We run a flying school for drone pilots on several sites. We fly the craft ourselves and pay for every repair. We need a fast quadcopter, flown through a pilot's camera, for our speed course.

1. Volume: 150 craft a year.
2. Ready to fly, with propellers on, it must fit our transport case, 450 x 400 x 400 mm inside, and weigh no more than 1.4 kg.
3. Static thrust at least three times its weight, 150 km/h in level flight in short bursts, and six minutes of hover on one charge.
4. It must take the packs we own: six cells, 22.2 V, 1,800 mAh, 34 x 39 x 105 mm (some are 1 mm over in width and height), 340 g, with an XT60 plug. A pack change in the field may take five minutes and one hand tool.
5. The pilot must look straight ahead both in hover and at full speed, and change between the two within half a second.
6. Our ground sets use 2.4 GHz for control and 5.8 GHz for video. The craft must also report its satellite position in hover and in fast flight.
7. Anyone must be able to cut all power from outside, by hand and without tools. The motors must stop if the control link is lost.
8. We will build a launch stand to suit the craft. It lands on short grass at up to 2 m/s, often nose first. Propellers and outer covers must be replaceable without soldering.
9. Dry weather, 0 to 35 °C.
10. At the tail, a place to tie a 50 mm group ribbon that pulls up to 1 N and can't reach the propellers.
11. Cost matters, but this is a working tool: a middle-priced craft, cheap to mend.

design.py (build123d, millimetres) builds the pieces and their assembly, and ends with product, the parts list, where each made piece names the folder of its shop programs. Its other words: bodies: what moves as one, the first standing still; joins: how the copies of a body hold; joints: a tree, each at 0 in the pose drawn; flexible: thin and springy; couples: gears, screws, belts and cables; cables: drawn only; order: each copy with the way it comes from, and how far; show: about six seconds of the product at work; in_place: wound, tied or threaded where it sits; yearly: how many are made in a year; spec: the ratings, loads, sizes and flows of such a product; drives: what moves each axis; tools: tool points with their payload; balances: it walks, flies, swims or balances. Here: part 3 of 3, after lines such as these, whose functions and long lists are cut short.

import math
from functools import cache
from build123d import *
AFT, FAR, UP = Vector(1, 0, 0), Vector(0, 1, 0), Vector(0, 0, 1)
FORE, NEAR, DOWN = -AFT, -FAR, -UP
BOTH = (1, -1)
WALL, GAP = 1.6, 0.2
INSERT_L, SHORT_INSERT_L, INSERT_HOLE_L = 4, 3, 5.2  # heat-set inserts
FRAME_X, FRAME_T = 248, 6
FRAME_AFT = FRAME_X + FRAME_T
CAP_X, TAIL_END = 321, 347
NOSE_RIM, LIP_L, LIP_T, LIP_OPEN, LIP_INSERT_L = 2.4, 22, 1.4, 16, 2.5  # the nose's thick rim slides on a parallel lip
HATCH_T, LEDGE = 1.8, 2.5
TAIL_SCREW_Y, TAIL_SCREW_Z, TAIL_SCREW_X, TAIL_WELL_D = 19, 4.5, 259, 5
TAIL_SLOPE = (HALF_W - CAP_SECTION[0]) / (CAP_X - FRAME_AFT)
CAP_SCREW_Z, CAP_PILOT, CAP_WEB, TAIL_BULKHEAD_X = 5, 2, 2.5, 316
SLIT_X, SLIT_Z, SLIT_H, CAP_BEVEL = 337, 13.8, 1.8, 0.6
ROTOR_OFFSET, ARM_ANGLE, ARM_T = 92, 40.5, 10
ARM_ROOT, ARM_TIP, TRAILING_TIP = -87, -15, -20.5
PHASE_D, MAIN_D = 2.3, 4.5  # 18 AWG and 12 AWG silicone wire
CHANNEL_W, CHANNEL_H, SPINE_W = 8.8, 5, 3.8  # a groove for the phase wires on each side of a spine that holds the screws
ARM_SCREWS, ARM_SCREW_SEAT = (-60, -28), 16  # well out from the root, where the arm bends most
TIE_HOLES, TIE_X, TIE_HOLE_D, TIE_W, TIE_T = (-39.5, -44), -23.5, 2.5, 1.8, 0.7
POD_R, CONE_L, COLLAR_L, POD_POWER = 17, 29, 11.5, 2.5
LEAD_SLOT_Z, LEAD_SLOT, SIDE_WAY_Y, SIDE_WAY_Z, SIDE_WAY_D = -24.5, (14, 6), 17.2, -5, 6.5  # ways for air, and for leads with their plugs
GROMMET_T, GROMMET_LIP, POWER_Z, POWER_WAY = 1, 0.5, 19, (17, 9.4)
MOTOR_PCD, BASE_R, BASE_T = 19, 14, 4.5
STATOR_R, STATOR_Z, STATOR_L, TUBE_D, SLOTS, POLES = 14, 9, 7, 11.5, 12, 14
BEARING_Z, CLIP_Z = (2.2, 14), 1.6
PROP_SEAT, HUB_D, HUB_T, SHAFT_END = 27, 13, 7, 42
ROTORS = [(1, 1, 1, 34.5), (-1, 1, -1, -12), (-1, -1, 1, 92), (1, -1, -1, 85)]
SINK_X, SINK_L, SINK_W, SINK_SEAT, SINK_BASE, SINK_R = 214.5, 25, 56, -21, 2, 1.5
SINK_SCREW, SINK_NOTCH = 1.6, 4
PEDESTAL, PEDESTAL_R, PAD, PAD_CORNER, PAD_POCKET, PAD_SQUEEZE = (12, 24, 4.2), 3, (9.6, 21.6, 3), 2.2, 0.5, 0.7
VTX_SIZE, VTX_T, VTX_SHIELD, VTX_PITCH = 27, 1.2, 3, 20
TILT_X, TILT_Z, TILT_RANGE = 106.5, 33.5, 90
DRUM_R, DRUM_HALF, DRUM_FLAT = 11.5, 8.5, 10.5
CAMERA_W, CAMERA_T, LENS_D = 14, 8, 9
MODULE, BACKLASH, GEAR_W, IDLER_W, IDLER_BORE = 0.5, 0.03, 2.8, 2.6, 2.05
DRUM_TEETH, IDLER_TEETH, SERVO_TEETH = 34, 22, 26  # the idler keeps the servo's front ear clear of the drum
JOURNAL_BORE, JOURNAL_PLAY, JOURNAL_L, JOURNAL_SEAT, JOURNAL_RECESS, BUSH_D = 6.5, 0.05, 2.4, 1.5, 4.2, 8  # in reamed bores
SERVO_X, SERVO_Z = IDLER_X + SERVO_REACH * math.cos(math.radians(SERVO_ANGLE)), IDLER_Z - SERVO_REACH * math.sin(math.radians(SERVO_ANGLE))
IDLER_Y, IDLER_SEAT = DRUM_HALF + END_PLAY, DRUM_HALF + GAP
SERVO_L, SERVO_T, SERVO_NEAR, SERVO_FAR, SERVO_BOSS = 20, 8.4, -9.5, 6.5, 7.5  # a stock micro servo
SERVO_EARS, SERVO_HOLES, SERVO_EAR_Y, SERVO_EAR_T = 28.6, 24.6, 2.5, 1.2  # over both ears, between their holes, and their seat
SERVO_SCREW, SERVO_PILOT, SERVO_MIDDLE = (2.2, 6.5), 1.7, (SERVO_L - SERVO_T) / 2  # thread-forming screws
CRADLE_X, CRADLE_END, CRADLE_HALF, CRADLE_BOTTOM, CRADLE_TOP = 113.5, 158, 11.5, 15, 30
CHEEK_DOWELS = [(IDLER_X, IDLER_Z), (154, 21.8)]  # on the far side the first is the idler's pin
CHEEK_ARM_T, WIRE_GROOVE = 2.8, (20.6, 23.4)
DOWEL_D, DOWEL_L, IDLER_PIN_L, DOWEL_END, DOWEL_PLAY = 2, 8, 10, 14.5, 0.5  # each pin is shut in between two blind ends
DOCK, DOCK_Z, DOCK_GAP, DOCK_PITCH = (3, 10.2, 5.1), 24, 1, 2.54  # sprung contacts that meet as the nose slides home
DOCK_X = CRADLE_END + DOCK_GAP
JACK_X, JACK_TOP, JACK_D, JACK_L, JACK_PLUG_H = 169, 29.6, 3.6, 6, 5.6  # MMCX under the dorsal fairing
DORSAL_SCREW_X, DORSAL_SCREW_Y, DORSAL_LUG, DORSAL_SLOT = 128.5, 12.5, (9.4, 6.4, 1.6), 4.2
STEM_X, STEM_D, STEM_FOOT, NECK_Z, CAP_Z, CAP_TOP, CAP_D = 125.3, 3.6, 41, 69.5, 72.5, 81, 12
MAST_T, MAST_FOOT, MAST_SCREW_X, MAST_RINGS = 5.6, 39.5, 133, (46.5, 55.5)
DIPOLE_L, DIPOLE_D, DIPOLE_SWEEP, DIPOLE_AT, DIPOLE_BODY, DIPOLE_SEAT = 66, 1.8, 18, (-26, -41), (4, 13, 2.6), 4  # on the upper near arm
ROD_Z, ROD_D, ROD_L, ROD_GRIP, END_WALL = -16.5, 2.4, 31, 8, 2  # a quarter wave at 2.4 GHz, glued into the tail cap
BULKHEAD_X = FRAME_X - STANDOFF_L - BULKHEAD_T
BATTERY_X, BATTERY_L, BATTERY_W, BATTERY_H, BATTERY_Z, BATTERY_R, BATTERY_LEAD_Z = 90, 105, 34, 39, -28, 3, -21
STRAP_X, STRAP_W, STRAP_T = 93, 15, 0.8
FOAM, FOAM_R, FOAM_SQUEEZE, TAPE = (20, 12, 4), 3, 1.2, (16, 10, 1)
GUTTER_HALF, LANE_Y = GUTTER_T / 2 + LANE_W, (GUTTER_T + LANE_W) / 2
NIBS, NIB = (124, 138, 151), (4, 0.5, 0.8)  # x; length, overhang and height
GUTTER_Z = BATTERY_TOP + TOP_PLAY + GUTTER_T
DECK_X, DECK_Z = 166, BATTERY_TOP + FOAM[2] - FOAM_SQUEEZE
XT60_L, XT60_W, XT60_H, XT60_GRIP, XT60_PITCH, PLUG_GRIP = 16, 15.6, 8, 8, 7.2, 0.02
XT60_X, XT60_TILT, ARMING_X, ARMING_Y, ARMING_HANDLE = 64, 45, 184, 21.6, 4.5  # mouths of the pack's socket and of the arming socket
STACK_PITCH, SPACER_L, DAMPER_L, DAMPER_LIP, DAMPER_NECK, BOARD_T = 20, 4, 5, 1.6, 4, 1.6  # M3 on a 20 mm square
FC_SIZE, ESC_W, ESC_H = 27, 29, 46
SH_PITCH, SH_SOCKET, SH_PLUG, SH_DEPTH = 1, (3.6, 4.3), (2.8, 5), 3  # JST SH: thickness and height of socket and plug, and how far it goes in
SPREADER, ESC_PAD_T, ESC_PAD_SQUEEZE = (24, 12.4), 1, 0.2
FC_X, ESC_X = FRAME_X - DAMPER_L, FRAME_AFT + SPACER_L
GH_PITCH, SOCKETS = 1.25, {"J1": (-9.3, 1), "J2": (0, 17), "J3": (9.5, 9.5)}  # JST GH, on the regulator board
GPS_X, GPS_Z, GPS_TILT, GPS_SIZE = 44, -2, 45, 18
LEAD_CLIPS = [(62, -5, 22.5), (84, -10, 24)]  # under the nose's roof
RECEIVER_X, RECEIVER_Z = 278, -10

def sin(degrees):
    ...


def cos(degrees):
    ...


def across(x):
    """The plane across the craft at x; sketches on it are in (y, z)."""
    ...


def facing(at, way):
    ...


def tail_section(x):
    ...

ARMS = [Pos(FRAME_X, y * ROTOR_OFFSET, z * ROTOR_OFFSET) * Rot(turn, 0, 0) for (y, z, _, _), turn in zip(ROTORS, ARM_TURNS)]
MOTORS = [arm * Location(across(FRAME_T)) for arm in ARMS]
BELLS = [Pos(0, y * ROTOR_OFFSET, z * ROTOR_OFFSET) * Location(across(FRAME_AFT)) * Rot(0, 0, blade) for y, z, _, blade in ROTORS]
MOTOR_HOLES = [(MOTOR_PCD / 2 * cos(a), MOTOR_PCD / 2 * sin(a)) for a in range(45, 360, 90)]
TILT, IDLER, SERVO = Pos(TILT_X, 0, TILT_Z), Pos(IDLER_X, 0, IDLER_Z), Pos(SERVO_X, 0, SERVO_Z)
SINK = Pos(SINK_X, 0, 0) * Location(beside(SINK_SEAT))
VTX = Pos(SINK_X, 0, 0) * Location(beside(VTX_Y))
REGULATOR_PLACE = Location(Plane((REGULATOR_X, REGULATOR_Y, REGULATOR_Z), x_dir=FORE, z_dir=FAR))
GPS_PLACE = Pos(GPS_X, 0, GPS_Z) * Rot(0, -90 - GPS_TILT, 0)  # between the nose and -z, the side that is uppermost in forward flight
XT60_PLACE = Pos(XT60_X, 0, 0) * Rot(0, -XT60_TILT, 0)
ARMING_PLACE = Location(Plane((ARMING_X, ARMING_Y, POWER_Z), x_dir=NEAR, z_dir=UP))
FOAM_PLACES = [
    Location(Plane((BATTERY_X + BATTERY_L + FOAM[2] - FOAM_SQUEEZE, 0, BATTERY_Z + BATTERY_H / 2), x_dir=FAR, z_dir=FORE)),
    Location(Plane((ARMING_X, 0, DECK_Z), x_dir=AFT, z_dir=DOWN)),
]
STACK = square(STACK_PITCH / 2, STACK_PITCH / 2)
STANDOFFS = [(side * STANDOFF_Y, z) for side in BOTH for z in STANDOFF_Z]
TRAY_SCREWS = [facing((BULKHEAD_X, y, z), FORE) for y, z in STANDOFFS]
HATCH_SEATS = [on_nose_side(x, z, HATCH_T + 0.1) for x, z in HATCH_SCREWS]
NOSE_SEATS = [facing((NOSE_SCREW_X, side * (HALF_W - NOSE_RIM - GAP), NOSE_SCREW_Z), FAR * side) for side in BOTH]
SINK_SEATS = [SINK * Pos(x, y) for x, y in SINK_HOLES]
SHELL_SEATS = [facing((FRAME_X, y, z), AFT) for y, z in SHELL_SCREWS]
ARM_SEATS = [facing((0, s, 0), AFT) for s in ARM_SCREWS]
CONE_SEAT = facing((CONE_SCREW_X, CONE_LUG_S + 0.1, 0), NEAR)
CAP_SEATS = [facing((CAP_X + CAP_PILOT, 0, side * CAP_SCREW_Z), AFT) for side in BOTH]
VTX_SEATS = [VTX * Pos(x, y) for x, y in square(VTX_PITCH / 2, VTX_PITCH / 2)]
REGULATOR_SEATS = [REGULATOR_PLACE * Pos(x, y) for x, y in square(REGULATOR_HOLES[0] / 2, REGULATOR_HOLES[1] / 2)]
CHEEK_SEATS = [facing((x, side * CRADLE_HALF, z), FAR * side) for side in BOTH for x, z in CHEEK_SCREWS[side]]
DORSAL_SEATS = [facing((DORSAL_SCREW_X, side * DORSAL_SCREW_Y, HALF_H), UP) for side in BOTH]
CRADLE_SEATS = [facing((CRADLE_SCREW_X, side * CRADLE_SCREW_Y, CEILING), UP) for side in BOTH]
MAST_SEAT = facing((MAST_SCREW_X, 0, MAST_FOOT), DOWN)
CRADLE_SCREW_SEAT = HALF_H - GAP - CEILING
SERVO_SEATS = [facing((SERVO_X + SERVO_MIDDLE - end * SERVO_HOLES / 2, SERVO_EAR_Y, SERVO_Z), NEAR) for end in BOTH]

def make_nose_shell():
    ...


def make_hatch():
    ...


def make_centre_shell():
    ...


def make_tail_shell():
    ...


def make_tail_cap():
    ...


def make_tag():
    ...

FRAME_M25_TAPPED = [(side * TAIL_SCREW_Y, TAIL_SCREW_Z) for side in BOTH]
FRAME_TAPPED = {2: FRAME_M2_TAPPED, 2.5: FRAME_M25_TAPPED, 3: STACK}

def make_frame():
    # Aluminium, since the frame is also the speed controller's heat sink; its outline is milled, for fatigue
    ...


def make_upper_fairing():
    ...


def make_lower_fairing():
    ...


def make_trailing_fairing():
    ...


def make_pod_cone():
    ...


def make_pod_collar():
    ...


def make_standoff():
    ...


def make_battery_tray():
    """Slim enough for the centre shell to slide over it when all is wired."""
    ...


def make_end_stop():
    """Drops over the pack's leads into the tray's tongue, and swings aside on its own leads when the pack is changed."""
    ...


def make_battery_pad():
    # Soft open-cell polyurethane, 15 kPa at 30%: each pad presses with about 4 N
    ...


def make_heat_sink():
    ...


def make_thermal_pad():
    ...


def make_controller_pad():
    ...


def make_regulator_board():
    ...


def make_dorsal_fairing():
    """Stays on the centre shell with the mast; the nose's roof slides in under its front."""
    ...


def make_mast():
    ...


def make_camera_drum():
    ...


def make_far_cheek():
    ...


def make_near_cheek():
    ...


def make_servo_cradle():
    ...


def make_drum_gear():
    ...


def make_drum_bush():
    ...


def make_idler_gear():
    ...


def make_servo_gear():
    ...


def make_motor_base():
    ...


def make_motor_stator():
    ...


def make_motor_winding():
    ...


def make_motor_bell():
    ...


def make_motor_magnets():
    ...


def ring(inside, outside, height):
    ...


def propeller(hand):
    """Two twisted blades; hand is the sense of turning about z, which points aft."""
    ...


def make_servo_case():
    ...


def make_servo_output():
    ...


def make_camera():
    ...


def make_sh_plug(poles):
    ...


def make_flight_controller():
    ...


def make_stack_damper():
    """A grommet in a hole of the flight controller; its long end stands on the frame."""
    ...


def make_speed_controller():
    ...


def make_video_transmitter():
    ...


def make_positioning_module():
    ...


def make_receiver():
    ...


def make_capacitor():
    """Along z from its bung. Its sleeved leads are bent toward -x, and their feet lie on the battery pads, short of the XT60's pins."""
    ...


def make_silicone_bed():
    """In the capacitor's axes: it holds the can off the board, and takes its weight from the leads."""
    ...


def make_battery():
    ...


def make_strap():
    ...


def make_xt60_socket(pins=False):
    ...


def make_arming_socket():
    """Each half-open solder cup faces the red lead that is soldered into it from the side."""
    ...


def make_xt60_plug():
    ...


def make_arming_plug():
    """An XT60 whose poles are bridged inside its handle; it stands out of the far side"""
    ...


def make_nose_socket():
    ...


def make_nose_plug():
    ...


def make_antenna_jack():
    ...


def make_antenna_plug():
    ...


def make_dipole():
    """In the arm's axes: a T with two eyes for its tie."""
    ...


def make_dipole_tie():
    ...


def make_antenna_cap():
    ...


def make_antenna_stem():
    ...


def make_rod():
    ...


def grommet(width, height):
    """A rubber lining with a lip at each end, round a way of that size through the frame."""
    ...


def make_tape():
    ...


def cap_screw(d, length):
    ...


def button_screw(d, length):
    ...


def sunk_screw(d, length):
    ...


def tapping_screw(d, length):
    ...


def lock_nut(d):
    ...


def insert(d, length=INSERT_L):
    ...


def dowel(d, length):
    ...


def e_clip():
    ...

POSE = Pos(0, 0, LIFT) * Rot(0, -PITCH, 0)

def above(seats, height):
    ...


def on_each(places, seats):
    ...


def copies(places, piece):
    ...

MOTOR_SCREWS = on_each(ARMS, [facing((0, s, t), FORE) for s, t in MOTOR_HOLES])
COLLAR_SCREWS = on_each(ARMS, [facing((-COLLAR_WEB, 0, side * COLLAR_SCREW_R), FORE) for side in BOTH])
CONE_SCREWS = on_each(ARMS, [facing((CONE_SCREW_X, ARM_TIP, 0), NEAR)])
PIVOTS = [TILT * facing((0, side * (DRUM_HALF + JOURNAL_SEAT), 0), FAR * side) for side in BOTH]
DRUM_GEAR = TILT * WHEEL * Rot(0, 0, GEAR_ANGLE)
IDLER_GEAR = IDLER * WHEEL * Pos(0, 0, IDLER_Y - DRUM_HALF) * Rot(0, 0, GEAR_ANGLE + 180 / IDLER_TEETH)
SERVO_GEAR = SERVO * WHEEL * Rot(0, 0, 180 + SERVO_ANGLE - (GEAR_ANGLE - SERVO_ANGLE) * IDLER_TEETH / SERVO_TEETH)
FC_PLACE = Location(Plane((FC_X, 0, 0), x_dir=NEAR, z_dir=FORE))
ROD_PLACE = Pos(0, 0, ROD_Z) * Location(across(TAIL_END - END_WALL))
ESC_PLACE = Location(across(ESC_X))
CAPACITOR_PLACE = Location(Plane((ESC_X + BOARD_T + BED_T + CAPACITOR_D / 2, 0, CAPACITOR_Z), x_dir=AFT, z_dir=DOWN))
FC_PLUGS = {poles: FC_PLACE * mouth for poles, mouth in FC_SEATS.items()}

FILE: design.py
RECEIVER_PLACE = Location(Plane((RECEIVER_X, WALL * math.hypot(1, TAIL_SLOPE) - tail_section(RECEIVER_X)[0], RECEIVER_Z), x_dir=(1, TAIL_SLOPE, 0), z_dir=(-TAIL_SLOPE, 1, 0)))
CONTROLLER_SOCKET = Pos(ESC_X - XT60_L, 0, POWER_Z)
JACK_PLACE = Pos(JACK_X, 0, JACK_TOP)
IDLER_PIN, *DOWELS = [facing((x, side * DOWEL_END, z), NEAR * side) for side in BOTH for x, z in CHEEK_DOWELS]
BEARINGS = on_each(MOTORS, [Pos(0, 0, z) for z in BEARING_Z])

if __name__ == "__main__":
    m2_insert, m2x6, m2x8, m2x6_sunk, m3x12_sunk = insert(2), cap_screw(2, 6), cap_screw(2, 8), sunk_screw(2, 6), sunk_screw(3, 12)
    assembly = Compound(children=[
        POSE * Location(across(FRAME_X)) * make_frame(),  # Frame-1
        POSE * make_nose_shell(),  # Nose shell-1
        POSE * make_hatch(),  # Hatch-1
        POSE * make_centre_shell(),  # Centre shell-1
        POSE * make_tail_shell(),  # Tail shell-1
        POSE * make_tail_cap(),  # Tail cap-1
        POSE * Pos(SLIT_X + 0.3, 0, SLIT_Z) * make_tag(),  # Clear tag-1
        *copies(ARMS[:2], make_upper_fairing()),  # Upper arm fairing
        *copies(ARMS[2:], make_lower_fairing()),  # Lower arm fairing
        *copies(ARMS, make_trailing_fairing()),  # Trailing fairing
        *copies(ARMS, make_pod_cone()),  # Pod cone
        *copies(ARMS, make_pod_collar()),  # Pod collar
        *copies(MOTORS, make_motor_base()),  # Motor base
        *copies(MOTORS, make_motor_stator()),  # Motor stator
        *copies(MOTORS, make_motor_winding()),  # Motor winding
        *copies(BEARINGS, ring(6.2, 9, 4)),  # Motor bearing outer ring
        *copies(BEARINGS, ring(4, 5.6, 4)),  # Motor bearing inner ring
        *copies(BELLS, make_motor_bell()),  # Motor bell
        *copies(BELLS, make_motor_magnets()),  # Motor magnets
        *copies(above(BELLS, CLIP_Z), e_clip()),  # Motor clip
        *copies(above(BELLS[::2], PROP_SEAT), propeller(1)),  # Propeller CW
        *copies(above(BELLS[1::2], PROP_SEAT), propeller(-1)),  # Propeller CCW
        *copies(above(BELLS, PROP_SEAT + HUB_T), lock_nut(5)),  # Propeller nut
        POSE * SINK * make_heat_sink(),  # Heat sink-1
        POSE * SINK * Pos(0, 0, PAD_POCKET - PEDESTAL[2] - PAD[2]) * make_thermal_pad(),  # Thermal pad-1
        POSE * make_dorsal_fairing(),  # Dorsal fairing-1
        POSE * make_mast(),  # Mast-1
        POSE * Pos(STEM_X, 0, NECK_Z) * make_antenna_cap(),  # Video antenna cap-1
        POSE * Pos(STEM_X, 0, NECK_Z) * make_antenna_stem(),  # Video antenna stem-1
        POSE * ROD_PLACE * make_rod(),  # Rod antenna-1
        POSE * TILT * make_camera_drum(),  # Camera drum-1
        POSE * TILT * make_camera(),  # Camera-1
        POSE * make_far_cheek(),  # Far cheek-1
        POSE * make_near_cheek(),  # Near cheek-1
        POSE * DRUM_GEAR * make_drum_gear(),  # Drum gear-1
        POSE * TILT * facing((0, -DRUM_HALF, 0), NEAR) * make_drum_bush(),  # Drum bush-1
        POSE * make_servo_cradle(),  # Servo cradle-1
        POSE * Pos(CRADLE_END, 0, DOCK_Z) * make_nose_socket(),  # Nose socket-1
        POSE * Pos(DOCK_X, 0, DOCK_Z) * make_nose_plug(),  # Nose plug-1
        POSE * JACK_PLACE * make_antenna_jack(),  # Coax jack-1
        POSE * JACK_PLACE * make_antenna_plug(),  # Coax plug-1
        POSE * ARMS[1] * make_dipole(),  # Dipole-1
        POSE * ARMS[1] * make_dipole_tie(),  # Dipole tie-1
        POSE * IDLER_GEAR * make_idler_gear(),  # Idler gear-1
        POSE * SERVO * make_servo_case(),  # Servo case-1
        POSE * SERVO_GEAR * make_servo_output(),  # Servo output-1
        POSE * SERVO_GEAR * make_servo_gear(),  # Servo gear-1
        *copies([facing((FRAME_X, y, z), FORE) for y, z in STANDOFFS], make_standoff()),  # Standoff
        POSE * make_battery_tray(),  # Battery tray-1
        POSE * make_end_stop(),  # End stop-1
        POSE * Pos(BATTERY_X, 0, BATTERY_Z) * make_battery(),  # Battery-1
        POSE * Pos(STRAP_X, 0, BATTERY_Z) * make_strap(),  # Battery strap-1
        *copies(FOAM_PLACES, make_battery_pad()),  # Battery pad
        POSE * XT60_PLACE * make_xt60_socket(),  # Power socket-1
        POSE * XT60_PLACE * make_xt60_plug(),  # Battery plug-1
        POSE * ARMING_PLACE * make_arming_socket(),  # Arming socket-1
        POSE * ARMING_PLACE * make_arming_plug(),  # Arming plug-1
        POSE * CONTROLLER_SOCKET * make_xt60_socket(pins=True),  # Controller socket-1
        POSE * CONTROLLER_SOCKET * make_xt60_plug(),  # Controller plug-1
        POSE * FC_PLACE * make_flight_controller(),  # Flight controller-1
        POSE * FC_PLUGS[8] * make_sh_plug(8),  # Throttle plug-1
        POSE * FC_PLUGS[6] * make_sh_plug(6),  # Regulator plug-1
        POSE * FC_PLUGS[5] * make_sh_plug(5),  # Camera plug-1
        POSE * FC_PLUGS[4] * make_sh_plug(4),  # Video plug-1
        POSE * ESC_PLACE * make_speed_controller(),  # Speed controller-1
        POSE * Location(across(FRAME_AFT - ESC_PAD_SQUEEZE)) * make_controller_pad(),  # Controller pad-1
        POSE * CAPACITOR_PLACE * make_capacitor(),  # Capacitor-1
        POSE * CAPACITOR_PLACE * make_silicone_bed(),  # Silicone bed-1
        *copies([facing((FRAME_AFT, y, z), AFT) for y, z in STACK], ring(3.2, 6, SPACER_L)),  # Stack spacer
        *copies([facing((FRAME_X, y, z), FORE) for y, z in STACK], make_stack_damper()),  # Stack damper
        POSE * VTX * make_video_transmitter(),  # Video transmitter-1
        POSE * REGULATOR_PLACE * make_regulator_board(),  # Regulator board-1
        *copies([GPS_PLACE * Pos(0, 0, -TAPE[2]), RECEIVER_PLACE], make_tape()),  # Foam tape
        POSE * GPS_PLACE * make_positioning_module(),  # Positioning module-1
        POSE * RECEIVER_PLACE * Pos(0, 0, TAPE[2]) * make_receiver(),  # Receiver-1
        POSE * Pos(0, 0, LEAD_SLOT_Z) * Location(across(FRAME_X)) * grommet(*LEAD_SLOT),  # Oval grommet-1
        POSE * Pos(0, -SIDE_WAY_Y, SIDE_WAY_Z) * Location(across(FRAME_X)) * grommet(SIDE_WAY_D, SIDE_WAY_D),  # Round grommet-1
        *copies(MOTOR_SCREWS, cap_screw(3, 10)),  # Motor screw
        *copies(COLLAR_SCREWS, m2x6),  # Collar screw
        *copies(on_each(ARMS, [CONE_SEAT]), m2_insert),  # Collar insert
        *copies(CONE_SCREWS, m2x8),  # Cone screw
        *copies(on_each(ARMS, ARM_SEATS), m2_insert),  # Arm insert
        *copies(on_each(ARMS, above(ARM_SEATS, ARM_SCREW_SEAT)), cap_screw(2, 20)),  # Arm screw
        *copies([facing((ESC_X + BOARD_T, y, z), AFT) for y, z in STACK], button_screw(3, 25)),  # Stack screw
        *copies([facing((FC_X - BOARD_T - DAMPER_LIP, y, z), FORE) for y, z in STACK], lock_nut(3)),  # Stack nut
        *copies([facing((FRAME_AFT, y, z), AFT) for y, z in STANDOFFS], m3x12_sunk),  # Standoff screw
        *copies(TRAY_SCREWS, m3x12_sunk),  # Tray screw
        *copies(SHELL_SEATS, insert(3, 6)),  # Shell insert
        *copies(above(SHELL_SEATS, FRAME_T), m3x12_sunk),  # Shell screw
        *copies(NOSE_SEATS, insert(2.5, LIP_INSERT_L)),  # Lip insert
        *copies(above(NOSE_SEATS, NOSE_RIM + GAP), button_screw(2.5, 5)),  # Nose screw
        *copies(SINK_SEATS, insert(SINK_SCREW)),  # Sink insert
        *copies(above(SINK_SEATS, SINK_BASE), cap_screw(SINK_SCREW, 6)),  # Sink screw
        *copies(HATCH_SEATS, m2_insert),  # Hatch insert
        *copies(above(HATCH_SEATS, HATCH_T + 0.1), m2x6_sunk),  # Hatch screw

        *copies([facing((TAIL_SCREW_X, y, z), AFT) for y, z in FRAME_M25_TAPPED], cap_screw(2.5, 10)),  # Tail screw
        *copies(CAP_SEATS, m2_insert),  # Tail insert
        *copies(above(CAP_SEATS, CAP_WEB), m2x6),  # Cap screw
        *copies(VTX_SEATS + REGULATOR_SEATS, m2_insert),  # Tray insert
        *copies(above(VTX_SEATS, VTX_T) + above(REGULATOR_SEATS, BOARD_T), m2x6),  # Board screw
        *copies(CHEEK_SEATS + CRADLE_SEATS, m2_insert),  # Cradle insert
        *copies(above(CHEEK_SEATS, CHEEK_ARM_T), m2x6_sunk),  # Cheek screw
        *copies(DOWELS, dowel(DOWEL_D, DOWEL_L)),  # Cheek dowel
        POSE * IDLER_PIN * dowel(DOWEL_D, IDLER_PIN_L),  # Idler pin-1
        *copies(above(CRADLE_SEATS, CRADLE_SCREW_SEAT), m2x6_sunk),  # Cradle screw
        *copies(DORSAL_SEATS, insert(2, SHORT_INSERT_L)),  # Dorsal insert
        *copies(above(DORSAL_SEATS, DORSAL_LUG[2]), sunk_screw(2, 5)),  # Dorsal screw
        *copies(above(SERVO_SEATS, SERVO_EAR_T), tapping_screw(*SERVO_SCREW)),  # Servo screw
        *copies(PIVOTS, m2x6),  # Pivot screw
        *copies(above([SERVO_GEAR], GEAR_W + JOURNAL_L), ring(2.2, 5, 0.3)),  # Gear washer
        *copies(above([SERVO_GEAR], GEAR_W + JOURNAL_L + 0.3), m2x6),  # Gear screw
        *copies([MAST_SEAT], m2_insert),  # Mast insert
        *copies(above([MAST_SEAT], 2), m2x6),  # Mast screw
    ])


# ---------------------------------------------------------------- product


def spot(point, place=Location()):
    return [round(v, 3) for v in (POSE * place * Pos(Vector(point))).position]


def way(direction, place=Location()):
    return [round(v, 5) for v in (POSE * place * Pos(Vector(direction).normalized())).position - (POSE * place).position]


def numbers(name, first, last=None):
    return [f"{name}-{k}" for k in range(first, (last or first) + 1)]


def put(names, direction, travel=20, place=Location()):
    return {"put": [names] if isinstance(names, str) else names, "from": way(direction, place), "travel": travel}


def put_each(name, seats, first=1, travel=12):
    """A step for each screw or insert, along its own axis."""
    return [put(f"{name}-{first + k}", UP, travel, seat) for k, seat in enumerate(seats)]


def group(name, first, *steps):
    return {"group": name, "steps": [{"put": [first]}, *steps]}


def pressed(name, host, first, last=None):
    return [[copy, host, "press"] for copy in numbers(name, first, last)]


def cable(d, colour, *points, place=Location()):
    """Each point is (place, heading), with its body in front if that isn't the airframe."""
    return {"d": d, "finish": f"{colour} rubber", "through": [[p[0] if len(p) == 3 else "airframe", spot(p[-2], place), way(p[-1], place)] for p in points]}


def lead(d, cores, *points):
    """Cores that run side by side."""

    def aside(point, k):
        *body, middle, heading = point
        across_run = Vector(heading).cross(AFT + FAR + DOWN).cross(Vector(heading)).normalized()
        return *body, Vector(middle) + across_run * d * (k - (cores - 1) / 2), heading

    return [cable(d, CORES[k], *[aside(point, k) for point in points]) for k in range(cores)]


def at(place, point, heading):
    """A point of a lead and its heading, from a piece's axes into the craft's."""
    return (place * Pos(Vector(point))).position, (place * Pos(Vector(heading))).position - place.position


def ribbon(d, cores, *points):
    """Cores in a row: each point is (place, heading, the step from core to core), with its body in front if that isn't the airframe."""
    return [cable(d, CORES[k], *[(*body, Vector(middle) + Vector(step) * (k - (cores - 1) / 2), heading) for *body, middle, heading, step in points]) for k in range(cores)]


def at_plug(poles, heading, step):
    """Where a lead leaves its plug on the flight controller."""
    return (FC_PLUGS[poles] * Pos(0, 0, SH_PLUG[1] - SH_DEPTH)).position, heading, step * SH_PITCH


def main_leads(y):
    """One pole from the pack's socket along its lane of the gutter."""
    lane, low = math.copysign(LANE_Y, y), GUTTER_Z + MAIN_D / 2 + 0.05
    return [at(XT60_PLACE, (XT60_L, y, 0), AFT), ((BATTERY_X, lane, low), AFT), ((NIBS[-1] + NIB[0], lane, low), AFT)]


def to_dock(d, y, pole):
    """Along the cradle's groove and past the servo's foot, at that y, to a column of the nose's contacts."""
    z, step, inner = sum(WIRE_GROOVE) / 2, UP * d, y - SERVO_NEAR + 1
    return [*[((x, y, z), AFT, step) for x in (CRADLE_X, 145.5)], ((148.4 - inner, -6.5, z), FAR, step), ((151.5, inner - 2.7, z + 0.3), (1, 0.3, 0.2), step),
            ((CRADLE_END - DOCK[0], pole * DOCK_PITCH, DOCK_Z), (1, 0.5 * (pole + 1), 0.3), step)]


def from_dock(row):
    """From a row of the tray's contacts, past the antenna's jack."""
    z = DOCK_Z + row * DOCK_PITCH / 2
    return [((DOCK_X + DOCK[0], -1.8, z), AFT), ((JACK_X - 1.5, -4.4, z), (1, -0.6, 0)), ((JACK_X + 6, -6, z), AFT)]


def controller_loop(y):
    """From a socket on the speed controller, round its lower edge and through the frame."""
    x, z = ESC_X + BOARD_T + 1.7, LEAD_SLOT_Z - 1.1
    return [((x, y, -19), DOWN), ((x, y, z + 3.6), DOWN), ((x - 3.6, y, z), FORE), ((FRAME_X - 1, y, z), FORE)]


def socket_point(name, height=0.0):
    return (REGULATOR_PLACE * Pos(*SOCKETS[name], BOARD_T + height)).position


def phase_wires(arm, y, z):
    """From a motor's base along the trailing fairing to the speed controller's pads."""
    wires = []
    lane = -y * z * (CHANNEL_W + SPINE_W) / 4
    low, high = FRAME_T + CHANNEL_H / 4, FRAME_T + 3 * CHANNEL_H / 4
    lanes = [(low, lane), (high, lane), (low, -lane)]
    inward = (0, -y * cos(ARM_ANGLE), -z * sin(ARM_ANGLE))
    for (x, t), pad in zip(lanes, ((ESC_W / 2, ESC_H / 2 - 5), (ESC_W / 2 - 0.7, ESC_H / 2 - 0.7), (ESC_W / 2 - 4, ESC_H / 2))):
        run = [((arm * Pos(x, s, t)).position, inward) for s in (0.5 - POD_R, ARM_ROOT / 2, ARM_ROOT - 8)]
        wires.append(cable(PHASE_D, "black", *run, ((ESC_X + BOARD_T / 2, y * pad[0], z * pad[1]), (0.15, -y * 0.65, -z * 0.75))))
    return wires


def printed(folder, finish="#1b1c1d plastic"):
    return {"folder": folder, "material": "PA12", "finish": finish}


def unit(name, finish, material, grams, threads=None):
    return {"bought": name, "finish": finish, "material": material, "grams": grams, **({"threads": threads} if threads else {})}


def thread(d, start, end, male=False):
    return {"male": male, "d": d, "pitch": {2: 0.4, 2.5: 0.45, 3: 0.5, 5: 0.8}[d], "from": list(start), "to": list(end)}


MOTOR = "brushless outrunner motor 2807, 1300 rpm/V, 25.2 V 45 A"
SERVO_UNIT = "digital micro servo 20 x 8.4 with two ears, 5 V, 0.1 N m, 150 degrees, 15-tooth spline"
VIDEO_ANTENNA = "5.8 GHz antenna with coaxial lead"
XT60_RATING = "60 A (180 A burst)"
BLACK_SCREWS = {
    "ISO4762 M1.6x6": ["Sink screw"],
    "ISO4762 M2x6": ["Collar screw", "Cap screw", "Board screw", "Pivot screw", "Gear screw", "Mast screw"],
    "ISO4762 M2x8": ["Cone screw"],
    "ISO4762 M2x20": ["Arm screw"],
    "ISO4762 M2.5x10": ["Tail screw"],
    "ISO4762 M3x10": ["Motor screw"],
    "ISO7380 M3x25": ["Stack screw"],
    "ISO10642 M2x5": ["Dorsal screw"],
    "ISO10642 M2x6": ["Hatch screw", "Cheek screw", "Cradle screw"],
    "ISO10642 M3x12": ["Standoff screw", "Shell screw", "Tray screw"],
}
STANDARD = {
    "INSERT M1.6x4": ["Sink insert"],
    "INSERT M2x3": ["Dorsal insert"],
    "INSERT M2x4": ["Collar insert", "Arm insert", "Hatch insert", "Tail insert", "Tray insert", "Cradle insert", "Mast insert"],
    "INSERT M2.5x2.5": ["Lip insert"],
    "INSERT M3x6": ["Shell insert"],
    "ISO2338 2x8": ["Cheek dowel"],
    "ISO2338 2x10": ["Idler pin"],
    "TAPPING 2.2x6.5": ["Servo screw"],
    "ISO7089 M2": ["Gear washer"],
    "ISO10511 M3": ["Stack nut"],
    "ISO7040 M5": ["Propeller nut"],
}
CORES = ("black", "red", "yellow", "white", "green", "blue", "orange", "grey")  # ground, supply, then the signals
SMALL_PLUGS = {"Throttle plug": (8, DOWN), "Regulator plug": (6, FAR), "Video plug": (4, NEAR), "Camera plug": (5, NEAR)}  # poles, and the side it is brought in from
POLES_OF_SUPPLY = (("red", XT60_PITCH / 2), ("black", -XT60_PITCH / 2))
FAIRINGS = numbers("Upper arm fairing", 1, 2) + numbers("Lower arm fairing", 1, 2)
PROPELLERS = ["Propeller CW-1", "Propeller CCW-1", "Propeller CW-2", "Propeller CCW-2"]
ROTOR_NAMES = [f"rotor {k}" for k in range(1, 5)]


def rotor_parts(k):
    return [f"Motor bell-{k}", f"Motor magnets-{k}", f"Motor clip-{k}", *numbers("Motor bearing inner ring", 2 * k - 1, 2 * k)]


def stator_parts(k):
    return [f"Motor base-{k}", f"Motor stator-{k}", f"Motor winding-{k}", *numbers("Motor bearing outer ring", 2 * k - 1, 2 * k)]


def arm_steps(k, arm):
    return [
        put(stator_parts(k) + rotor_parts(k), AFT),
        put(numbers("Motor screw", 4 * k - 3, 4 * k), FORE),
        group(f"collar {k}", f"Pod collar-{k}", *put_each("Collar insert", [arm * CONE_SEAT], k)),
        put(f"@collar {k}", FORE, 30),
        put(numbers("Collar screw", 2 * k - 1, 2 * k), FORE),
        put(f"Pod cone-{k}", FORE, 30),
        put(f"Cone screw-{k}", NEAR, 12, arm),
        group(f"fairing {k}", FAIRINGS[k - 1], put(numbers("Arm insert", 2 * k - 1, 2 * k), AFT)),
        put(f"@fairing {k}", FORE, 60),
        put(f"Trailing fairing-{k}", AFT, 40),
        put(numbers("Arm screw", 2 * k - 1, 2 * k), AFT, 25),
    ]


product = {
    "name": "Pusher quadcopter with tilting camera",
    "yearly": 150,
    "pieces": {
        "Frame": {"folder": "frame", "material": "aluminium 7075-T6", "finish": "#2b2d2f paint", "threads": [thread(d, (y, z, 0), (y, z, FRAME_T)) for d, holes in FRAME_TAPPED.items() for y, z in holes]},
        "Nose shell": printed("nose_shell"),
        "Hatch": printed("hatch"),
        "Centre shell": printed("centre_shell"),
        "Tail shell": printed("tail_shell"),
        "Tail cap": printed("tail_cap"),
        "Clear tag": {"folder": "clear_tag", "material": "PET", "finish": "clear", "flexible": True},
        "Upper arm fairing": printed("upper_fairing"),
        "Lower arm fairing": printed("lower_fairing"),
        "Trailing fairing": printed("trailing_fairing"),
        "Pod cone": printed("pod_cone"),
        "Pod collar": printed("pod_collar"),
        "Heat sink": {"folder": "heat_sink", "material": "aluminium 6061-T6", "finish": "aluminium"},
        "Dorsal fairing": printed("dorsal_fairing"),
        "Mast": printed("mast"),
        "Camera drum": printed("camera_drum"),
        "Far cheek": printed("far_cheek", "white plastic"),
        "Near cheek": printed("near_cheek", "white plastic"),
        "Servo cradle": printed("servo_cradle"),
        "Drum gear": {"folder": "drum_gear", "material": "brass C360", "finish": "brass"},
        "Drum bush": {"folder": "drum_bush", "material": "brass C360", "finish": "brass"},
        "Idler gear": {"folder": "idler_gear", "material": "acetal (POM)", "finish": "white plastic"},
        "Servo gear": {"folder": "servo_gear", "material": "brass C360", "finish": "brass"},
        "Standoff": {"folder": "standoff", "material": "aluminium 6061-T6", "finish": "aluminium"},
        "Battery tray": printed("battery_tray"),
        "End stop": printed("end_stop"),
        "Battery pad": {"folder": "battery_pad", "material": "foam", "finish": "dark grey foam"},
        "Regulator board": {"folder": "regulator_board", "material": "FR4", "finish": "green plastic"},
        "Motor base": unit(MOTOR, "aluminium", "aluminium", 7, [thread(3, (x, y, 0), (x, y, BASE_T)) for x, y in MOTOR_HOLES]),
        "Motor stator": unit(MOTOR, "steel", "steel", 15),
        "Motor winding": unit(MOTOR, "copper", "copper", 11),
        "Motor bearing outer ring": unit(MOTOR, "steel", "steel", 0.7),
        "Motor bearing inner ring": unit(MOTOR, "steel", "steel", 0.3),
        "Motor bell": unit(MOTOR, "aluminium", "aluminium", 14, [thread(5, (0, 0, PROP_SEAT + 5), (0, 0, SHAFT_END), True)]),
        "Motor magnets": unit(MOTOR, "nickel", "neodymium", 7),
        "Motor clip": unit(MOTOR, "blackened steel", "steel", 0.1),
        "Propeller CW": unit("carbon propeller 7 x 9, clockwise, 5 mm bore", "#26282a plastic", "carbon fibre", 8),
        "Propeller CCW": unit("carbon propeller 7 x 9, anticlockwise, 5 mm bore", "#26282a plastic", "carbon fibre", 8),
        "Camera": unit("nano FPV camera 14 mm, 5 V 0.6 W", "black plastic", "ABS", 4, [thread(2, (0, side * CAMERA_W / 2, 0), (0, side * (CAMERA_W / 2 - 3.5), 0)) for side in BOTH]),
        "Servo case": unit(SERVO_UNIT, "blue plastic", "ABS", 5),
        "Servo output": unit(SERVO_UNIT, "brass", "brass", 0.6, [thread(2, (0, 0, GEAR_W - 0.1), (0, 0, GEAR_W - 5))]),
        "Video antenna cap": unit(VIDEO_ANTENNA, "#9c1c20 plastic", "PC", 1.5),
        "Video antenna stem": unit(VIDEO_ANTENNA, "black rubber", "TPE", 1.5),
        "Coax jack": unit("MMCX right-angle jack with lead", "gold", "brass", 0.5),
        "Coax plug": unit("MMCX right-angle plug", "gold", "brass", 0.5),
        "Nose socket": unit("pogo-pin connector, socket with flat pads, 8 poles, 2.54 pitch, 2 A", "black plastic", "PA6", 0.4),
        "Nose plug": unit("pogo-pin connector, plug with sprung pins of 2 mm stroke, 8 poles, 2.54 pitch, 2 A", "black plastic", "PA6", 0.5),
        "Dipole": unit("2.4 GHz T antenna with U.FL lead", "black rubber", "TPE", 1.5),
        "Dipole tie": {**unit("cable tie 1.8 x 70", "black plastic", "PA6", 0.1), "flexible": True},
        "Rod antenna": unit("2.4 GHz quarter-wave rod antenna 2.4 x 31 with U.FL lead", "black plastic", "ABS", 1),
        # Flight packs are bare cells, since a cut-off would drop the craft: the flight controller watches volts and amperes, and warns the pilot
        "Battery": unit("LiPo battery 6S 22.2 V 1800 mAh 100C, flight pack with balance socket", "#23262b plastic", "lithium polymer", 340),
        "Battery strap": {**unit("hook-and-loop battery strap 15 x 200", "black fabric", "fabric", 3), "flexible": True},
        "Power socket": unit(f"XT60 connector, male, {XT60_RATING}", "yellow plastic", "PA6", 4),
        "Battery plug": unit(f"XT60 connector, female, {XT60_RATING}", "yellow plastic", "PA6", 4),
        "Arming socket": unit(f"XT60 connector, male, {XT60_RATING}", "yellow plastic", "PA6", 4),
        "Arming plug": unit(f"XT60 arming plug with bridged poles, {XT60_RATING}", "red plastic", "PA6", 6),
        "Controller socket": unit(f"XT60 connector, male, upright for boards, {XT60_RATING}", "yellow plastic", "PA6", 4),
        "Controller plug": unit(f"XT60 connector, female, {XT60_RATING}", "yellow plastic", "PA6", 4),
        "Thermal pad": unit("ceramic-filled gap pad 3 W/(m K), die-cut 9.6 x 21.6 x 3", "grey rubber", "silicone", 1.8),
        "Controller pad": unit("ceramic-filled gap pad 3 W/(m K), insulating, die-cut 24 x 24 x 1", "grey rubber", "silicone", 1.3),
        "Flight controller": unit("flight controller board 20 x 20, 5 V 1 W, with inertial sensor and display overlay", "#14301f plastic", "FR4", 6),
        "Speed controller": unit("four-channel speed controller board 20 x 20, 25.2 V 4 x 45 A, with current sensor", "#20242c plastic", "FR4", 14),
        "Capacitor": unit("electrolytic capacitor 1000 uF 35 V, 12.5 x 20, low ESR", "#1d2a55 plastic", "aluminium", 4),
        "Silicone bed": unit("neutral-cure silicone adhesive, 0.3 ml", "white rubber", "silicone", 0.4),
        **{name: unit(f"JST SH plug, {poles} poles", "white plastic", "PA6", 0.1) for name, (poles, _) in SMALL_PLUGS.items()},
        "Stack damper": unit("silicone damping grommet M3, for a 4 mm hole", "blue rubber", "silicone", 0.15),
        "Stack spacer": unit("spacer 3.2 x 6 x 4", "aluminium", "aluminium", 0.2),
        "Video transmitter": unit("5.8 GHz video transmitter board 20 x 20, 9 V 4 W, with control line and pit mode", "steel", "FR4", 8),
        "Positioning module": unit("satellite positioning module 18 x 18, 5 V 0.2 W", "#c9b79a plastic", "FR4", 5),
        "Receiver": unit("2.4 GHz control receiver for two antennas, 5 V 0.3 W", "#14301f plastic", "FR4", 1.5),
        "Oval grommet": unit("oval rubber grommet for a 16 x 8 slot", "black rubber", "rubber", 0.4),
        "Round grommet": unit("rubber grommet for an 8.5 mm hole", "black rubber", "rubber", 0.3),
        "Foam tape": unit("double-sided foam tape 16 x 10 x 1", "grey foam", "foam", 0.1),
        **{name: {"bought": size, "finish": "blackened steel"} for size, names in BLACK_SCREWS.items() for name in names},
        "Nose screw": {"bought": "ISO7380 M2.5x5", "finish": "stainless steel"},
        **{name: {"bought": size} for size, names in STANDARD.items() for name in names},
    },
    "bodies": {
        "airframe": ["Frame-1"],
        **{name: [*rotor_parts(k), PROPELLERS[k - 1], f"Propeller nut-{k}"] for k, name in enumerate(ROTOR_NAMES, 1)},
        "camera": ["Camera drum-1", "Camera-1", "Drum gear-1", "Drum bush-1", "Pivot screw-1", "Pivot screw-2"],
        "idler": ["Idler gear-1"],
        "servo shaft": ["Servo output-1", "Servo gear-1", "Gear washer-1", "Gear screw-1"],
    },
    # But for the nose's two, screws are set with thread locker, or have a nylon patch (camera, hatch); neither is listed
    "joins": [
        *[join for k in range(1, 5) for join in pressed("Collar insert", f"Pod collar-{k}", k) + pressed("Arm insert", FAIRINGS[k - 1], 2 * k - 1, 2 * k)],
        *pressed("Shell insert", "Centre shell-1", 1, 4),
        *pressed("Lip insert", "Centre shell-1", 1, 2),
        *pressed("Sink insert", "Centre shell-1", 1, 6),
        *pressed("Hatch insert", "Nose shell-1", 1, 3),
        *pressed("Tail insert", "Tail shell-1", 1, 2),
        *pressed("Tray insert", "Battery tray-1", 1, 8),
        *pressed("Dorsal insert", "Centre shell-1", 1, 2),
        *pressed("Cradle insert", "Servo cradle-1", 1, 6),
        *pressed("Cheek dowel", "Servo cradle-1", 1, 3),
        *pressed("Idler pin", "Servo cradle-1", 1),
        *pressed("Mast insert", "Mast-1", 1),
        ["Video antenna stem-1", "Mast-1", "snap"],
        ["Dipole tie-1", "Dipole-1", "tie"],
        ["Dipole tie-1", "Upper arm fairing-2", "tie"],
        ["Nose socket-1", "Servo cradle-1", "glue"],
        ["Nose plug-1", "Battery tray-1", "glue"],
        ["Coax jack-1", "Battery tray-1", "glue"],
        ["Coax plug-1", "Coax jack-1", "press"],
        ["Battery plug-1", "Power socket-1", "press"],
        ["Power socket-1", "End stop-1", "glue"],
        ["Arming plug-1", "Arming socket-1", "press"],
        ["Arming socket-1", "Battery tray-1", "glue"],
        ["Controller plug-1", "Controller socket-1", "press"],
        ["Controller socket-1", "Speed controller-1", "solder"],
        ["Clear tag-1", "Tail cap-1", "glue"],
        ["Rod antenna-1", "Tail cap-1", "glue"],
        *[[pad, "Battery tray-1", "glue"] for pad in numbers("Battery pad", 1, 2)],
        ["Battery strap-1", "Battery-1", "tie"],
        ["Capacitor-1", "Speed controller-1", "solder"],
        ["Silicone bed-1", "Speed controller-1", "glue"],
        ["Capacitor-1", "Silicone bed-1", "glue"],
        *[[f"{name}-1", "Flight controller-1", "press"] for name in SMALL_PLUGS],
        ["Foam tape-1", "Nose shell-1", "glue"],
        ["Positioning module-1", "Foam tape-1", "glue"],
        ["Foam tape-2", "Tail shell-1", "glue"],
        ["Receiver-1", "Foam tape-2", "glue"],
    ],
    "joints": [
        *[{"name": name, "type": "hinge", "on": "airframe", "moves": name, "at": spot((0, 0, STATOR_Z), motor), "axis": way(AFT * rotor[2])} for name, motor, rotor in zip(ROTOR_NAMES, MOTORS, ROTORS)],
        {"name": "camera tilt", "type": "hinge", "on": "airframe", "moves": "camera", "at": spot((0, 0, 0), TILT), "axis": way(NEAR), "range": [0, TILT_RANGE]},
        {"name": "idler", "type": "hinge", "on": "airframe", "moves": "idler", "at": spot((0, IDLER_Y, 0), IDLER), "axis": way(NEAR)},
        {"name": "servo shaft", "type": "hinge", "on": "airframe", "moves": "servo shaft", "at": spot((0, DRUM_HALF, 0), SERVO), "axis": way(NEAR)},
    ],
    "couples": [
        {"follows": "idler", "drive": "camera tilt", "ratio": -DRUM_TEETH / IDLER_TEETH, "between": ["Idler gear-1", "Drum gear-1"]},
        {"follows": "servo shaft", "drive": "idler", "ratio": -IDLER_TEETH / SERVO_TEETH, "between": ["Servo gear-1", "Idler gear-1"]},
    ],
    # The servo (0.04 N m rated, 0.1 stalled, 500 degrees a second) turns 118 degrees for the camera's 90.
    # Each motor gives 7.35 mN m an ampere: 15 A rated, and 30 A at the limit set in the controller.
    # Hovering takes 0.06 N m at 8,100 rpm; the limit gives about 10 N of static thrust a rotor; 24,000 rpm is the most on the pack's voltage.
    # Hovering (135 Hz) lies between the arms' bending modes along the thrust (85 to 120 Hz) and their first mode across it (170 Hz).
    "drives": [
        *[{"joint": name, "by": [f"Motor stator-{k}", f"Motor bell-{k}"], "rated": 0.11, "peak": 0.22, "speed": 144000, "brake": False} for k, name in enumerate(ROTOR_NAMES, 1)],
        {"joint": "camera tilt", "by": ["Servo case-1", "Servo output-1"], "rated": 0.045, "peak": 0.11, "speed": 380, "brake": False},
    ],
    "tools": [{"on": "Camera-1", "at": spot((0, 0, DRUM_FLAT), TILT), "payload_kg": 0}],
    "balances": True,
    # Rails: 22.2 V from the battery, 60 A rated and 120 A for 10 s, after which the controller falls back to 60 A. It runs through the pack's XT60,
    #   two 12 AWG silicone leads in the gutter, the arming plug (in the red lead) and the controller's XT60. This harness is soldered on the bench and laid in from above.
    #   Each red lead is soldered into the open side of its cup on the arming socket; the black lead passes behind a wall.
    #   5 V 2 A and 9 V 1 A come from the regulator board, which takes 22.2 V from a socket of the speed controller.
    # Rotors 1 to 4: channels 1 to 4 of the speed controller (45 A each), three 18 AWG phase wires in the grooves of each trailing fairing.
    #   No encoders and no brakes: the controller reads the back EMF and brakes by shorting the phases.
    #   Its heat, 4 W in hover and 26 W at the limit, goes through the controller pad (0.6 K/W) into the frame, whose arms and edge lie in the rotors' draught.
    # Flight controller: 5 V, 9 V, buzzer and servo lines, six cores from J2; eight cores to the speed controller. Its upright sockets have 9 mm free in front.
    # Nose, through eight sprung contacts: three cores from J3 to the tilt servo (5 V, ground, pulse), and five from the flight controller
    #   to camera (5 V, ground, video) and positioning module (5 V, ground, two serial lines).
    # Receiver: 5 V, ground and two serial lines from the flight controller; a coaxial lead to the rod, and one to the dipole.
    # Video transmitter: 9 V, ground, video and a control core, by which the flight controller keeps it in pit mode until the motors are armed.
    # Slack: the tail draws off 40 mm, and the receiver can be plugged outside the tail's mouth. The nose comes off without unplugging.
    # Stop: the receiver's arming channel, or loss of the link, stops the motors; the red arming plug in the far side is pulled by hand and cuts all power.
    # Battery change: pull the arming plug, undo the two nose screws, slide off the nose, part the XT60, lift out the end stop and open the strap.
    "cables": [
        *[wire for arm, (y, z, _, _) in zip(ARMS, ROTORS) for wire in phase_wires(arm, y, z)],
        # pack to its plug; socket to arming socket and controller
        *[cable(MAIN_D, colour, ((BATTERY_X, y, BATTERY_LEAD_Z), FORE), ((XT60_X + 1, y, BATTERY_LEAD_Z), FORE), ((XT60_X - 8.3, y, -12), UP), at(XT60_PLACE, (-XT60_GRIP, y, 0), AFT))
          for colour, y in POLES_OF_SUPPLY],
        cable(MAIN_D, "red", *main_leads(XT60_PITCH / 2), *[((x, LANE_Y, POWER_Z), AFT) for x in (DECK_X + 8, ARMING_X - XT60_PITCH / 2)]),
        cable(MAIN_D, "red", *[((x, LANE_Y, POWER_Z), AFT) for x in (ARMING_X + XT60_PITCH / 2, BULKHEAD_X)], at(CONTROLLER_SOCKET, (-XT60_GRIP, XT60_PITCH / 2, 0), AFT)),
        cable(MAIN_D, "black", *main_leads(-XT60_PITCH / 2), ((DECK_X + 8, -LANE_Y - 0.15, POWER_Z), AFT), at(CONTROLLER_SOCKET, (-XT60_GRIP, -XT60_PITCH / 2, 0), AFT)),
        # speed controller, regulator board, flight controller and video transmitter
        *ribbon(0.7, 8, *[(*point, FAR * SH_PITCH) for point in (*controller_loop(-2), ((236, -1.5, -24), (-1, 0, 0.4)), ((231.6, -0.3, -15), UP))], at_plug(8, AFT, FAR)),
        *ribbon(1.1, 2, *[(*point, FAR * GH_PITCH) for point in (*controller_loop(5), ((236, 6.5, -21.5), (-1, 0.3, 0.5)))], ((227, 11, -16.5), (-0.7, 0.5, 0.6), (0.8, 1, 0)), ((223.8, 12.9, -10.3), UP, AFT * GH_PITCH),
                *[(socket_point("J1", height), NEAR, AFT * GH_PITCH) for height in (6.5, 0)]),
        *ribbon(0.7, 6, *[(socket_point("J2", height), FAR, AFT * GH_PITCH) for height in (0, 7)], ((215.5, 13, 5.5), DOWN, AFT * 0.8), ((223, 12.5, -0.5), AFT, UP * 0.8), ((231.3, 6, 1), (0, -1, 0.7), (0, 0.45, 0.65)),
                ((231.6, 0.5, 8), (0, -0.3, 1), (0, 0.9, 0.3)), at_plug(6, AFT, FAR)),
        *ribbon(0.7, 4, ((SINK_X + 13, -12.6, 0), AFT, UP * SH_PITCH), *[((231.3, -12.6, z), DOWN, AFT * 0.8) for z in (-4, -12)], ((231.3, -9.7, -15), FAR, AFT * 0.8),
                *[((231.3, -6.8, z), UP, AFT * 0.8) for z in (-12, -4)], at_plug(4, AFT, DOWN)),
        # in the nose: servo, camera and positioning module to the contacts
        *ribbon(0.7, 3, ((SERVO_X + SERVO_L - SERVO_T / 2, -7.5, 26), AFT, UP * 0.7), ((148.5, -4.8, 26), (0.3, 1, 0), UP * 0.7), ((151.5, -0.5, 25.8), (1, 1, -0.1), UP * 0.7),
                ((CRADLE_END - DOCK[0], DOCK_PITCH, DOCK_Z), (1, 0.4, -0.4), UP * 0.7)),
        *ribbon(0.7, 3, ("camera", (TILT_X - 7, -4, 31), (-0.9, 0, -0.4), (0.3, 0, -0.65)), ((92.5, -6, 24), DOWN, AFT * 0.7), ((100, -9, 17), (1, -0.3, 0), UP * 0.7), ((108, -10.1, 19.8), (1, 0, 0.5), UP * 0.8),
                *to_dock(0.7, -10.1, 0)),
        *ribbon(0.6, 4, (*at(GPS_PLACE, (GPS_SIZE / 2, -3, BOARD_T / 2), AFT), FAR * 0.6), ((35.5, -3, 8), UP, FAR * 0.6), ((42, -4, 15.5), (1, 0, 0.6), FAR * 0.6),
                *[((x + run, y, z), AFT, (0, 0.43, 0.43)) for x, y, z in LEAD_CLIPS for run in (-2, 2)], ((104, -11, 20.3), AFT, UP * 0.6), *to_dock(0.6, -11, -1)),
        # from the contacts to regulator board and flight controller
        *lead(0.7, 3, *from_dock(-1), ((192, -6, 23.2), AFT), ((202, 1, 23.2), (0.6, 1, 0)), ((205, 9, 19.5), (0, 0.7, -0.7)), ((205, 13, 7), DOWN), (socket_point("J3", 6.5), NEAR), (socket_point("J3"), NEAR)),
        *ribbon(0.6, 5, *[(*point, (0, -0.43, 0.43)) for point in (*from_dock(1), ((192, -6, 28), AFT), ((214, -6, 28), AFT))], ((230.6, -11.3, 14), DOWN, AFT * 0.7), ((230.6, -11.3, 4.5), DOWN, AFT * 0.8), at_plug(5, AFT, UP)),
        # video antenna to its plug, and jack to transmitter
        cable(1.1, "black", ((STEM_X, 0, STEM_FOOT), DOWN), ((STEM_X, 0, 39.6), DOWN), ((STEM_X + 3, 1.9, 36.1), (0.85, 0.53, 0)), ((MAST_SCREW_X + 1, 3.5, 36.1), AFT), ((156, 0, 36.1), AFT),
              ((JACK_X - 5, 0, JACK_TOP + JACK_PLUG_H - 1.3), AFT)),
        cable(1.4, "black", ((JACK_X + JACK_D / 2, 0, JACK_TOP - JACK_L + 1.5), AFT), ((194, -2.5, 25.5), AFT), ((208, -6.5, 25), (1, -0.3, -0.1)), ((SINK_X, -8.3, 18), DOWN), ((SINK_X, -8.3, VTX_SIZE / 2), DOWN)),
        # receiver to flight controller, rod and dipole
        *lead(0.7, 4, ((FC_X + 1.5, -FC_SIZE / 2, -3.5), NEAR), ((FRAME_X, -SIDE_WAY_Y, SIDE_WAY_Z), AFT), ((261, -SIDE_WAY_Y, SIDE_WAY_Z), AFT), ((276, -11, -1), (1, 0.3, 0)), ((290, -7, -1), AFT), ((294, -7, -5), DOWN),
              ((290, -7, -9), FORE), ((268, -8.5, -9.5), FORE), ((264.5, -12, -10), NEAR), at(RECEIVER_PLACE, (-8.5, 0, TAPE[2] + 3.1), AFT)),
        cable(1.1, "black", at(RECEIVER_PLACE, (8, 3, TAPE[2] + 2.3), AFT), ((298, -8, -13), (1, 0.3, 0)), ((303, -2.5, -13), FAR), ((298, 3, -13), FORE), ((278, 3, -13), FORE), ((273.5, 3, -17.5), DOWN),
              ((278, 3, -22), AFT), ((298, 2, -22), AFT), ((TAIL_END - END_WALL - ROD_L, 0, ROD_Z), AFT)),
        cable(1.1, "black", at(ARMS[1], (TIE_X + 2.5, sum(TIE_HOLES) / 2, DIPOLE_SEAT + 1.3), AFT), at(ARMS[1], (-4, -52, 5.7), (0.6, -0.8, 0)), at(ARMS[1], (FRAME_T + 1.2, -85, 6.5), NEAR),
              at(ARMS[1], (FRAME_T + 1.2, -97, 6.5), NEAR), ((259.5, -19.3, 20.8), (1, 0.3, -0.35)), ((270, -16, 18.5), (1, 0.3, -0.1)), ((292, -9.5, 16), AFT), ((302, -8.5, 4), DOWN), ((294, -10.3, -7), (-1, -0.2, 0)), at(RECEIVER_PLACE, (8, -3, TAPE[2] + 2.3), FORE)),
    ],
    "order": [
        {"put": ["Frame-1"]},
        put(["Oval grommet-1", "Round grommet-1"], FORE),
        *[step for k, arm in enumerate(ARMS, 1) for step in arm_steps(k, arm)],
        put(numbers("Standoff", 1, 4), FORE),
        put(numbers("Standoff screw", 1, 4), AFT),
        put(numbers("Stack spacer", 1, 4), AFT),
        group("power stage", "Speed controller-1", put("Controller socket-1", FORE), put("Capacitor-1", AFT), {"put": ["Silicone bed-1"], "in_place": "poured"}, put("Controller pad-1", FORE)),
        put("@power stage", AFT, 30),
        put(numbers("Stack screw", 1, 4), AFT, 30),
        group("damped board", "Flight controller-1", put(numbers("Stack damper", 1, 4), AFT)),
        put("@damped board", FORE, 55),
        put(numbers("Stack nut", 1, 4), FORE),
        group(
            "tray",
            "Battery tray-1",
            put(numbers("Tray insert", 1, 4), NEAR),
            put(numbers("Tray insert", 5, 8), FAR),
            put("Video transmitter-1", NEAR),
            put(numbers("Board screw", 1, 4), NEAR),
            put("Regulator board-1", FAR),
            put(numbers("Board screw", 5, 8), FAR),
            *put_each("Battery pad", FOAM_PLACES),
            put("Arming socket-1", UP),
            put("Nose plug-1", UP),
            put("Coax jack-1", UP),
        ),
        put("Controller plug-1", FORE),  # while the tray is loose and can follow it: the main leads are too short to draw it back
        put("@tray", FORE, 45),
        put(numbers("Tray screw", 1, 4), FORE, 14),
        # the core is wired now, while it is open on all sides
        *[{"put": [f"{name}-1"], "path": [[6 * v for v in way(FORE)], [40 * v for v in way(side)]]} for name, (_, side) in SMALL_PLUGS.items()],
        group(
            "centre",
            "Centre shell-1",
            put(numbers("Shell insert", 1, 4), AFT),
            put(numbers("Sink insert", 1, 6), NEAR),
            put(numbers("Dorsal insert", 1, 2), UP),
            *put_each("Lip insert", NOSE_SEATS),
        ),
        put("@centre", FORE, 170),
        put(numbers("Shell screw", 1, 4), AFT),
        group("sink", "Heat sink-1", put("Thermal pad-1", FAR)),
        put("@sink", NEAR),
        put(numbers("Sink screw", 1, 6), NEAR),
        group("mast", "Mast-1", put("Mast insert-1", DOWN), put(["Video antenna cap-1", "Video antenna stem-1"], FORE)),
        group("dorsal", "Dorsal fairing-1", put("@mast", UP), put("Mast screw-1", DOWN)),
        put("Coax plug-1", UP),  # with the fairing's rear end swung up
        put("@dorsal", UP),
        put(numbers("Dorsal screw", 1, 2), UP),
        put("Dipole-1", UP, 12, ARMS[1]),
        {"put": ["Dipole tie-1"], "in_place": "tied"},
        group("tail end", "Tail cap-1", put("Rod antenna-1", FORE, 40), put("Clear tag-1", NEAR, 25)),
        group(
            "tail",
            "Tail shell-1",
            put(numbers("Tail insert", 1, 2), AFT),
            put("@tail end", AFT),  # the rod's lead is passed through the shell and out of its mouth
            put(numbers("Cap screw", 1, 2), AFT, 35),
            *[{"put": [name], "path": [[5 * v for v in way(FAR)], [45 * v for v in way(FORE)]]} for name in ("Foam tape-2", "Receiver-1")],  # with its three leads plugged
        ),
        put("@tail", AFT, 40),
        put(numbers("Tail screw", 1, 2), AFT, 50),
        put("Battery-1", FORE, 120),
        {"put": ["Battery strap-1"], "in_place": "tied"},
        group("stop", "End stop-1", put("Power socket-1", UP, 12, XT60_PLACE)),
        put("@stop", UP, 45),
        put("Battery plug-1", FORE, 10, XT60_PLACE),  # nothing is live until the arming plug is in
        group("drum", "Camera drum-1", put("Camera-1", DOWN), put("Drum gear-1", FAR), put("Drum bush-1", NEAR), *put_each("Pivot screw", PIVOTS)),

        group(
            "camera unit",
            "Servo cradle-1",
            *put_each("Cradle insert", CHEEK_SEATS + CRADLE_SEATS),
            put(["Idler pin-1", "Cheek dowel-1"], FAR),
            put(numbers("Cheek dowel", 2, 3), NEAR),
            put(["Servo case-1", "Servo output-1"], NEAR, 30),
            put("Nose socket-1", DOWN),
            put("Servo gear-1", FAR),
            put("Gear washer-1", FAR),
            put("Gear screw-1", FAR),
            put("Idler gear-1", FAR),
            put("Far cheek-1", FAR),
            put(numbers("Cheek screw", 1, 2), FAR),
            put(numbers("Servo screw", 1, 2), NEAR, 25),  # once the gear's journal has aligned the servo
            put("@drum", NEAR, 35),
            put("Near cheek-1", NEAR),  # over the leads in their groove
            put(numbers("Cheek screw", 3, 4), NEAR),
        ),
        group("locator", "Positioning module-1", put("Foam tape-1", DOWN, 10, GPS_PLACE)),
        group(
            "nose",
            "Nose shell-1",
            *put_each("Hatch insert", HATCH_SEATS),
            {"put": ["@locator"], "path": [way(UP, GPS_PLACE), [35 * v for v in way(NEAR)]]},
            {"put": ["@camera unit"], "path": [[15 * v for v in way(DOWN)], [50 * v for v in way(AFT)]]},
            put(numbers("Cradle screw", 1, 2), UP),
        ),
        put("@nose", FORE, 110),
        *put_each("Nose screw", NOSE_SEATS),
        put("Hatch-1", NEAR),
        *put_each("Hatch screw", HATCH_SEATS),
        put(PROPELLERS, AFT),
        put(numbers("Propeller nut", 1, 4), AFT),
        put("Arming plug-1", FAR),
    ],
    "show": [
        {"move": {"camera tilt": 45, **{name: 360 for name in ROTOR_NAMES}}, "seconds": 1.5},
        {"move": {"camera tilt": TILT_RANGE, **{name: 1800 for name in ROTOR_NAMES}}, "seconds": 2.5, "steady": True},
        {"move": {"camera tilt": 0, **{name: 2880 for name in ROTOR_NAMES}}, "seconds": 2, "steady": True},
    ],
    "spec": {"grams": 1200, "volts": 22.2, "loads": [{"on": f"Motor base-{k}", "newtons": 15, "way": way(FORE), "at": spot((0, 0, 0), motor)} for k, motor in enumerate(MOTORS, 1)]},
}
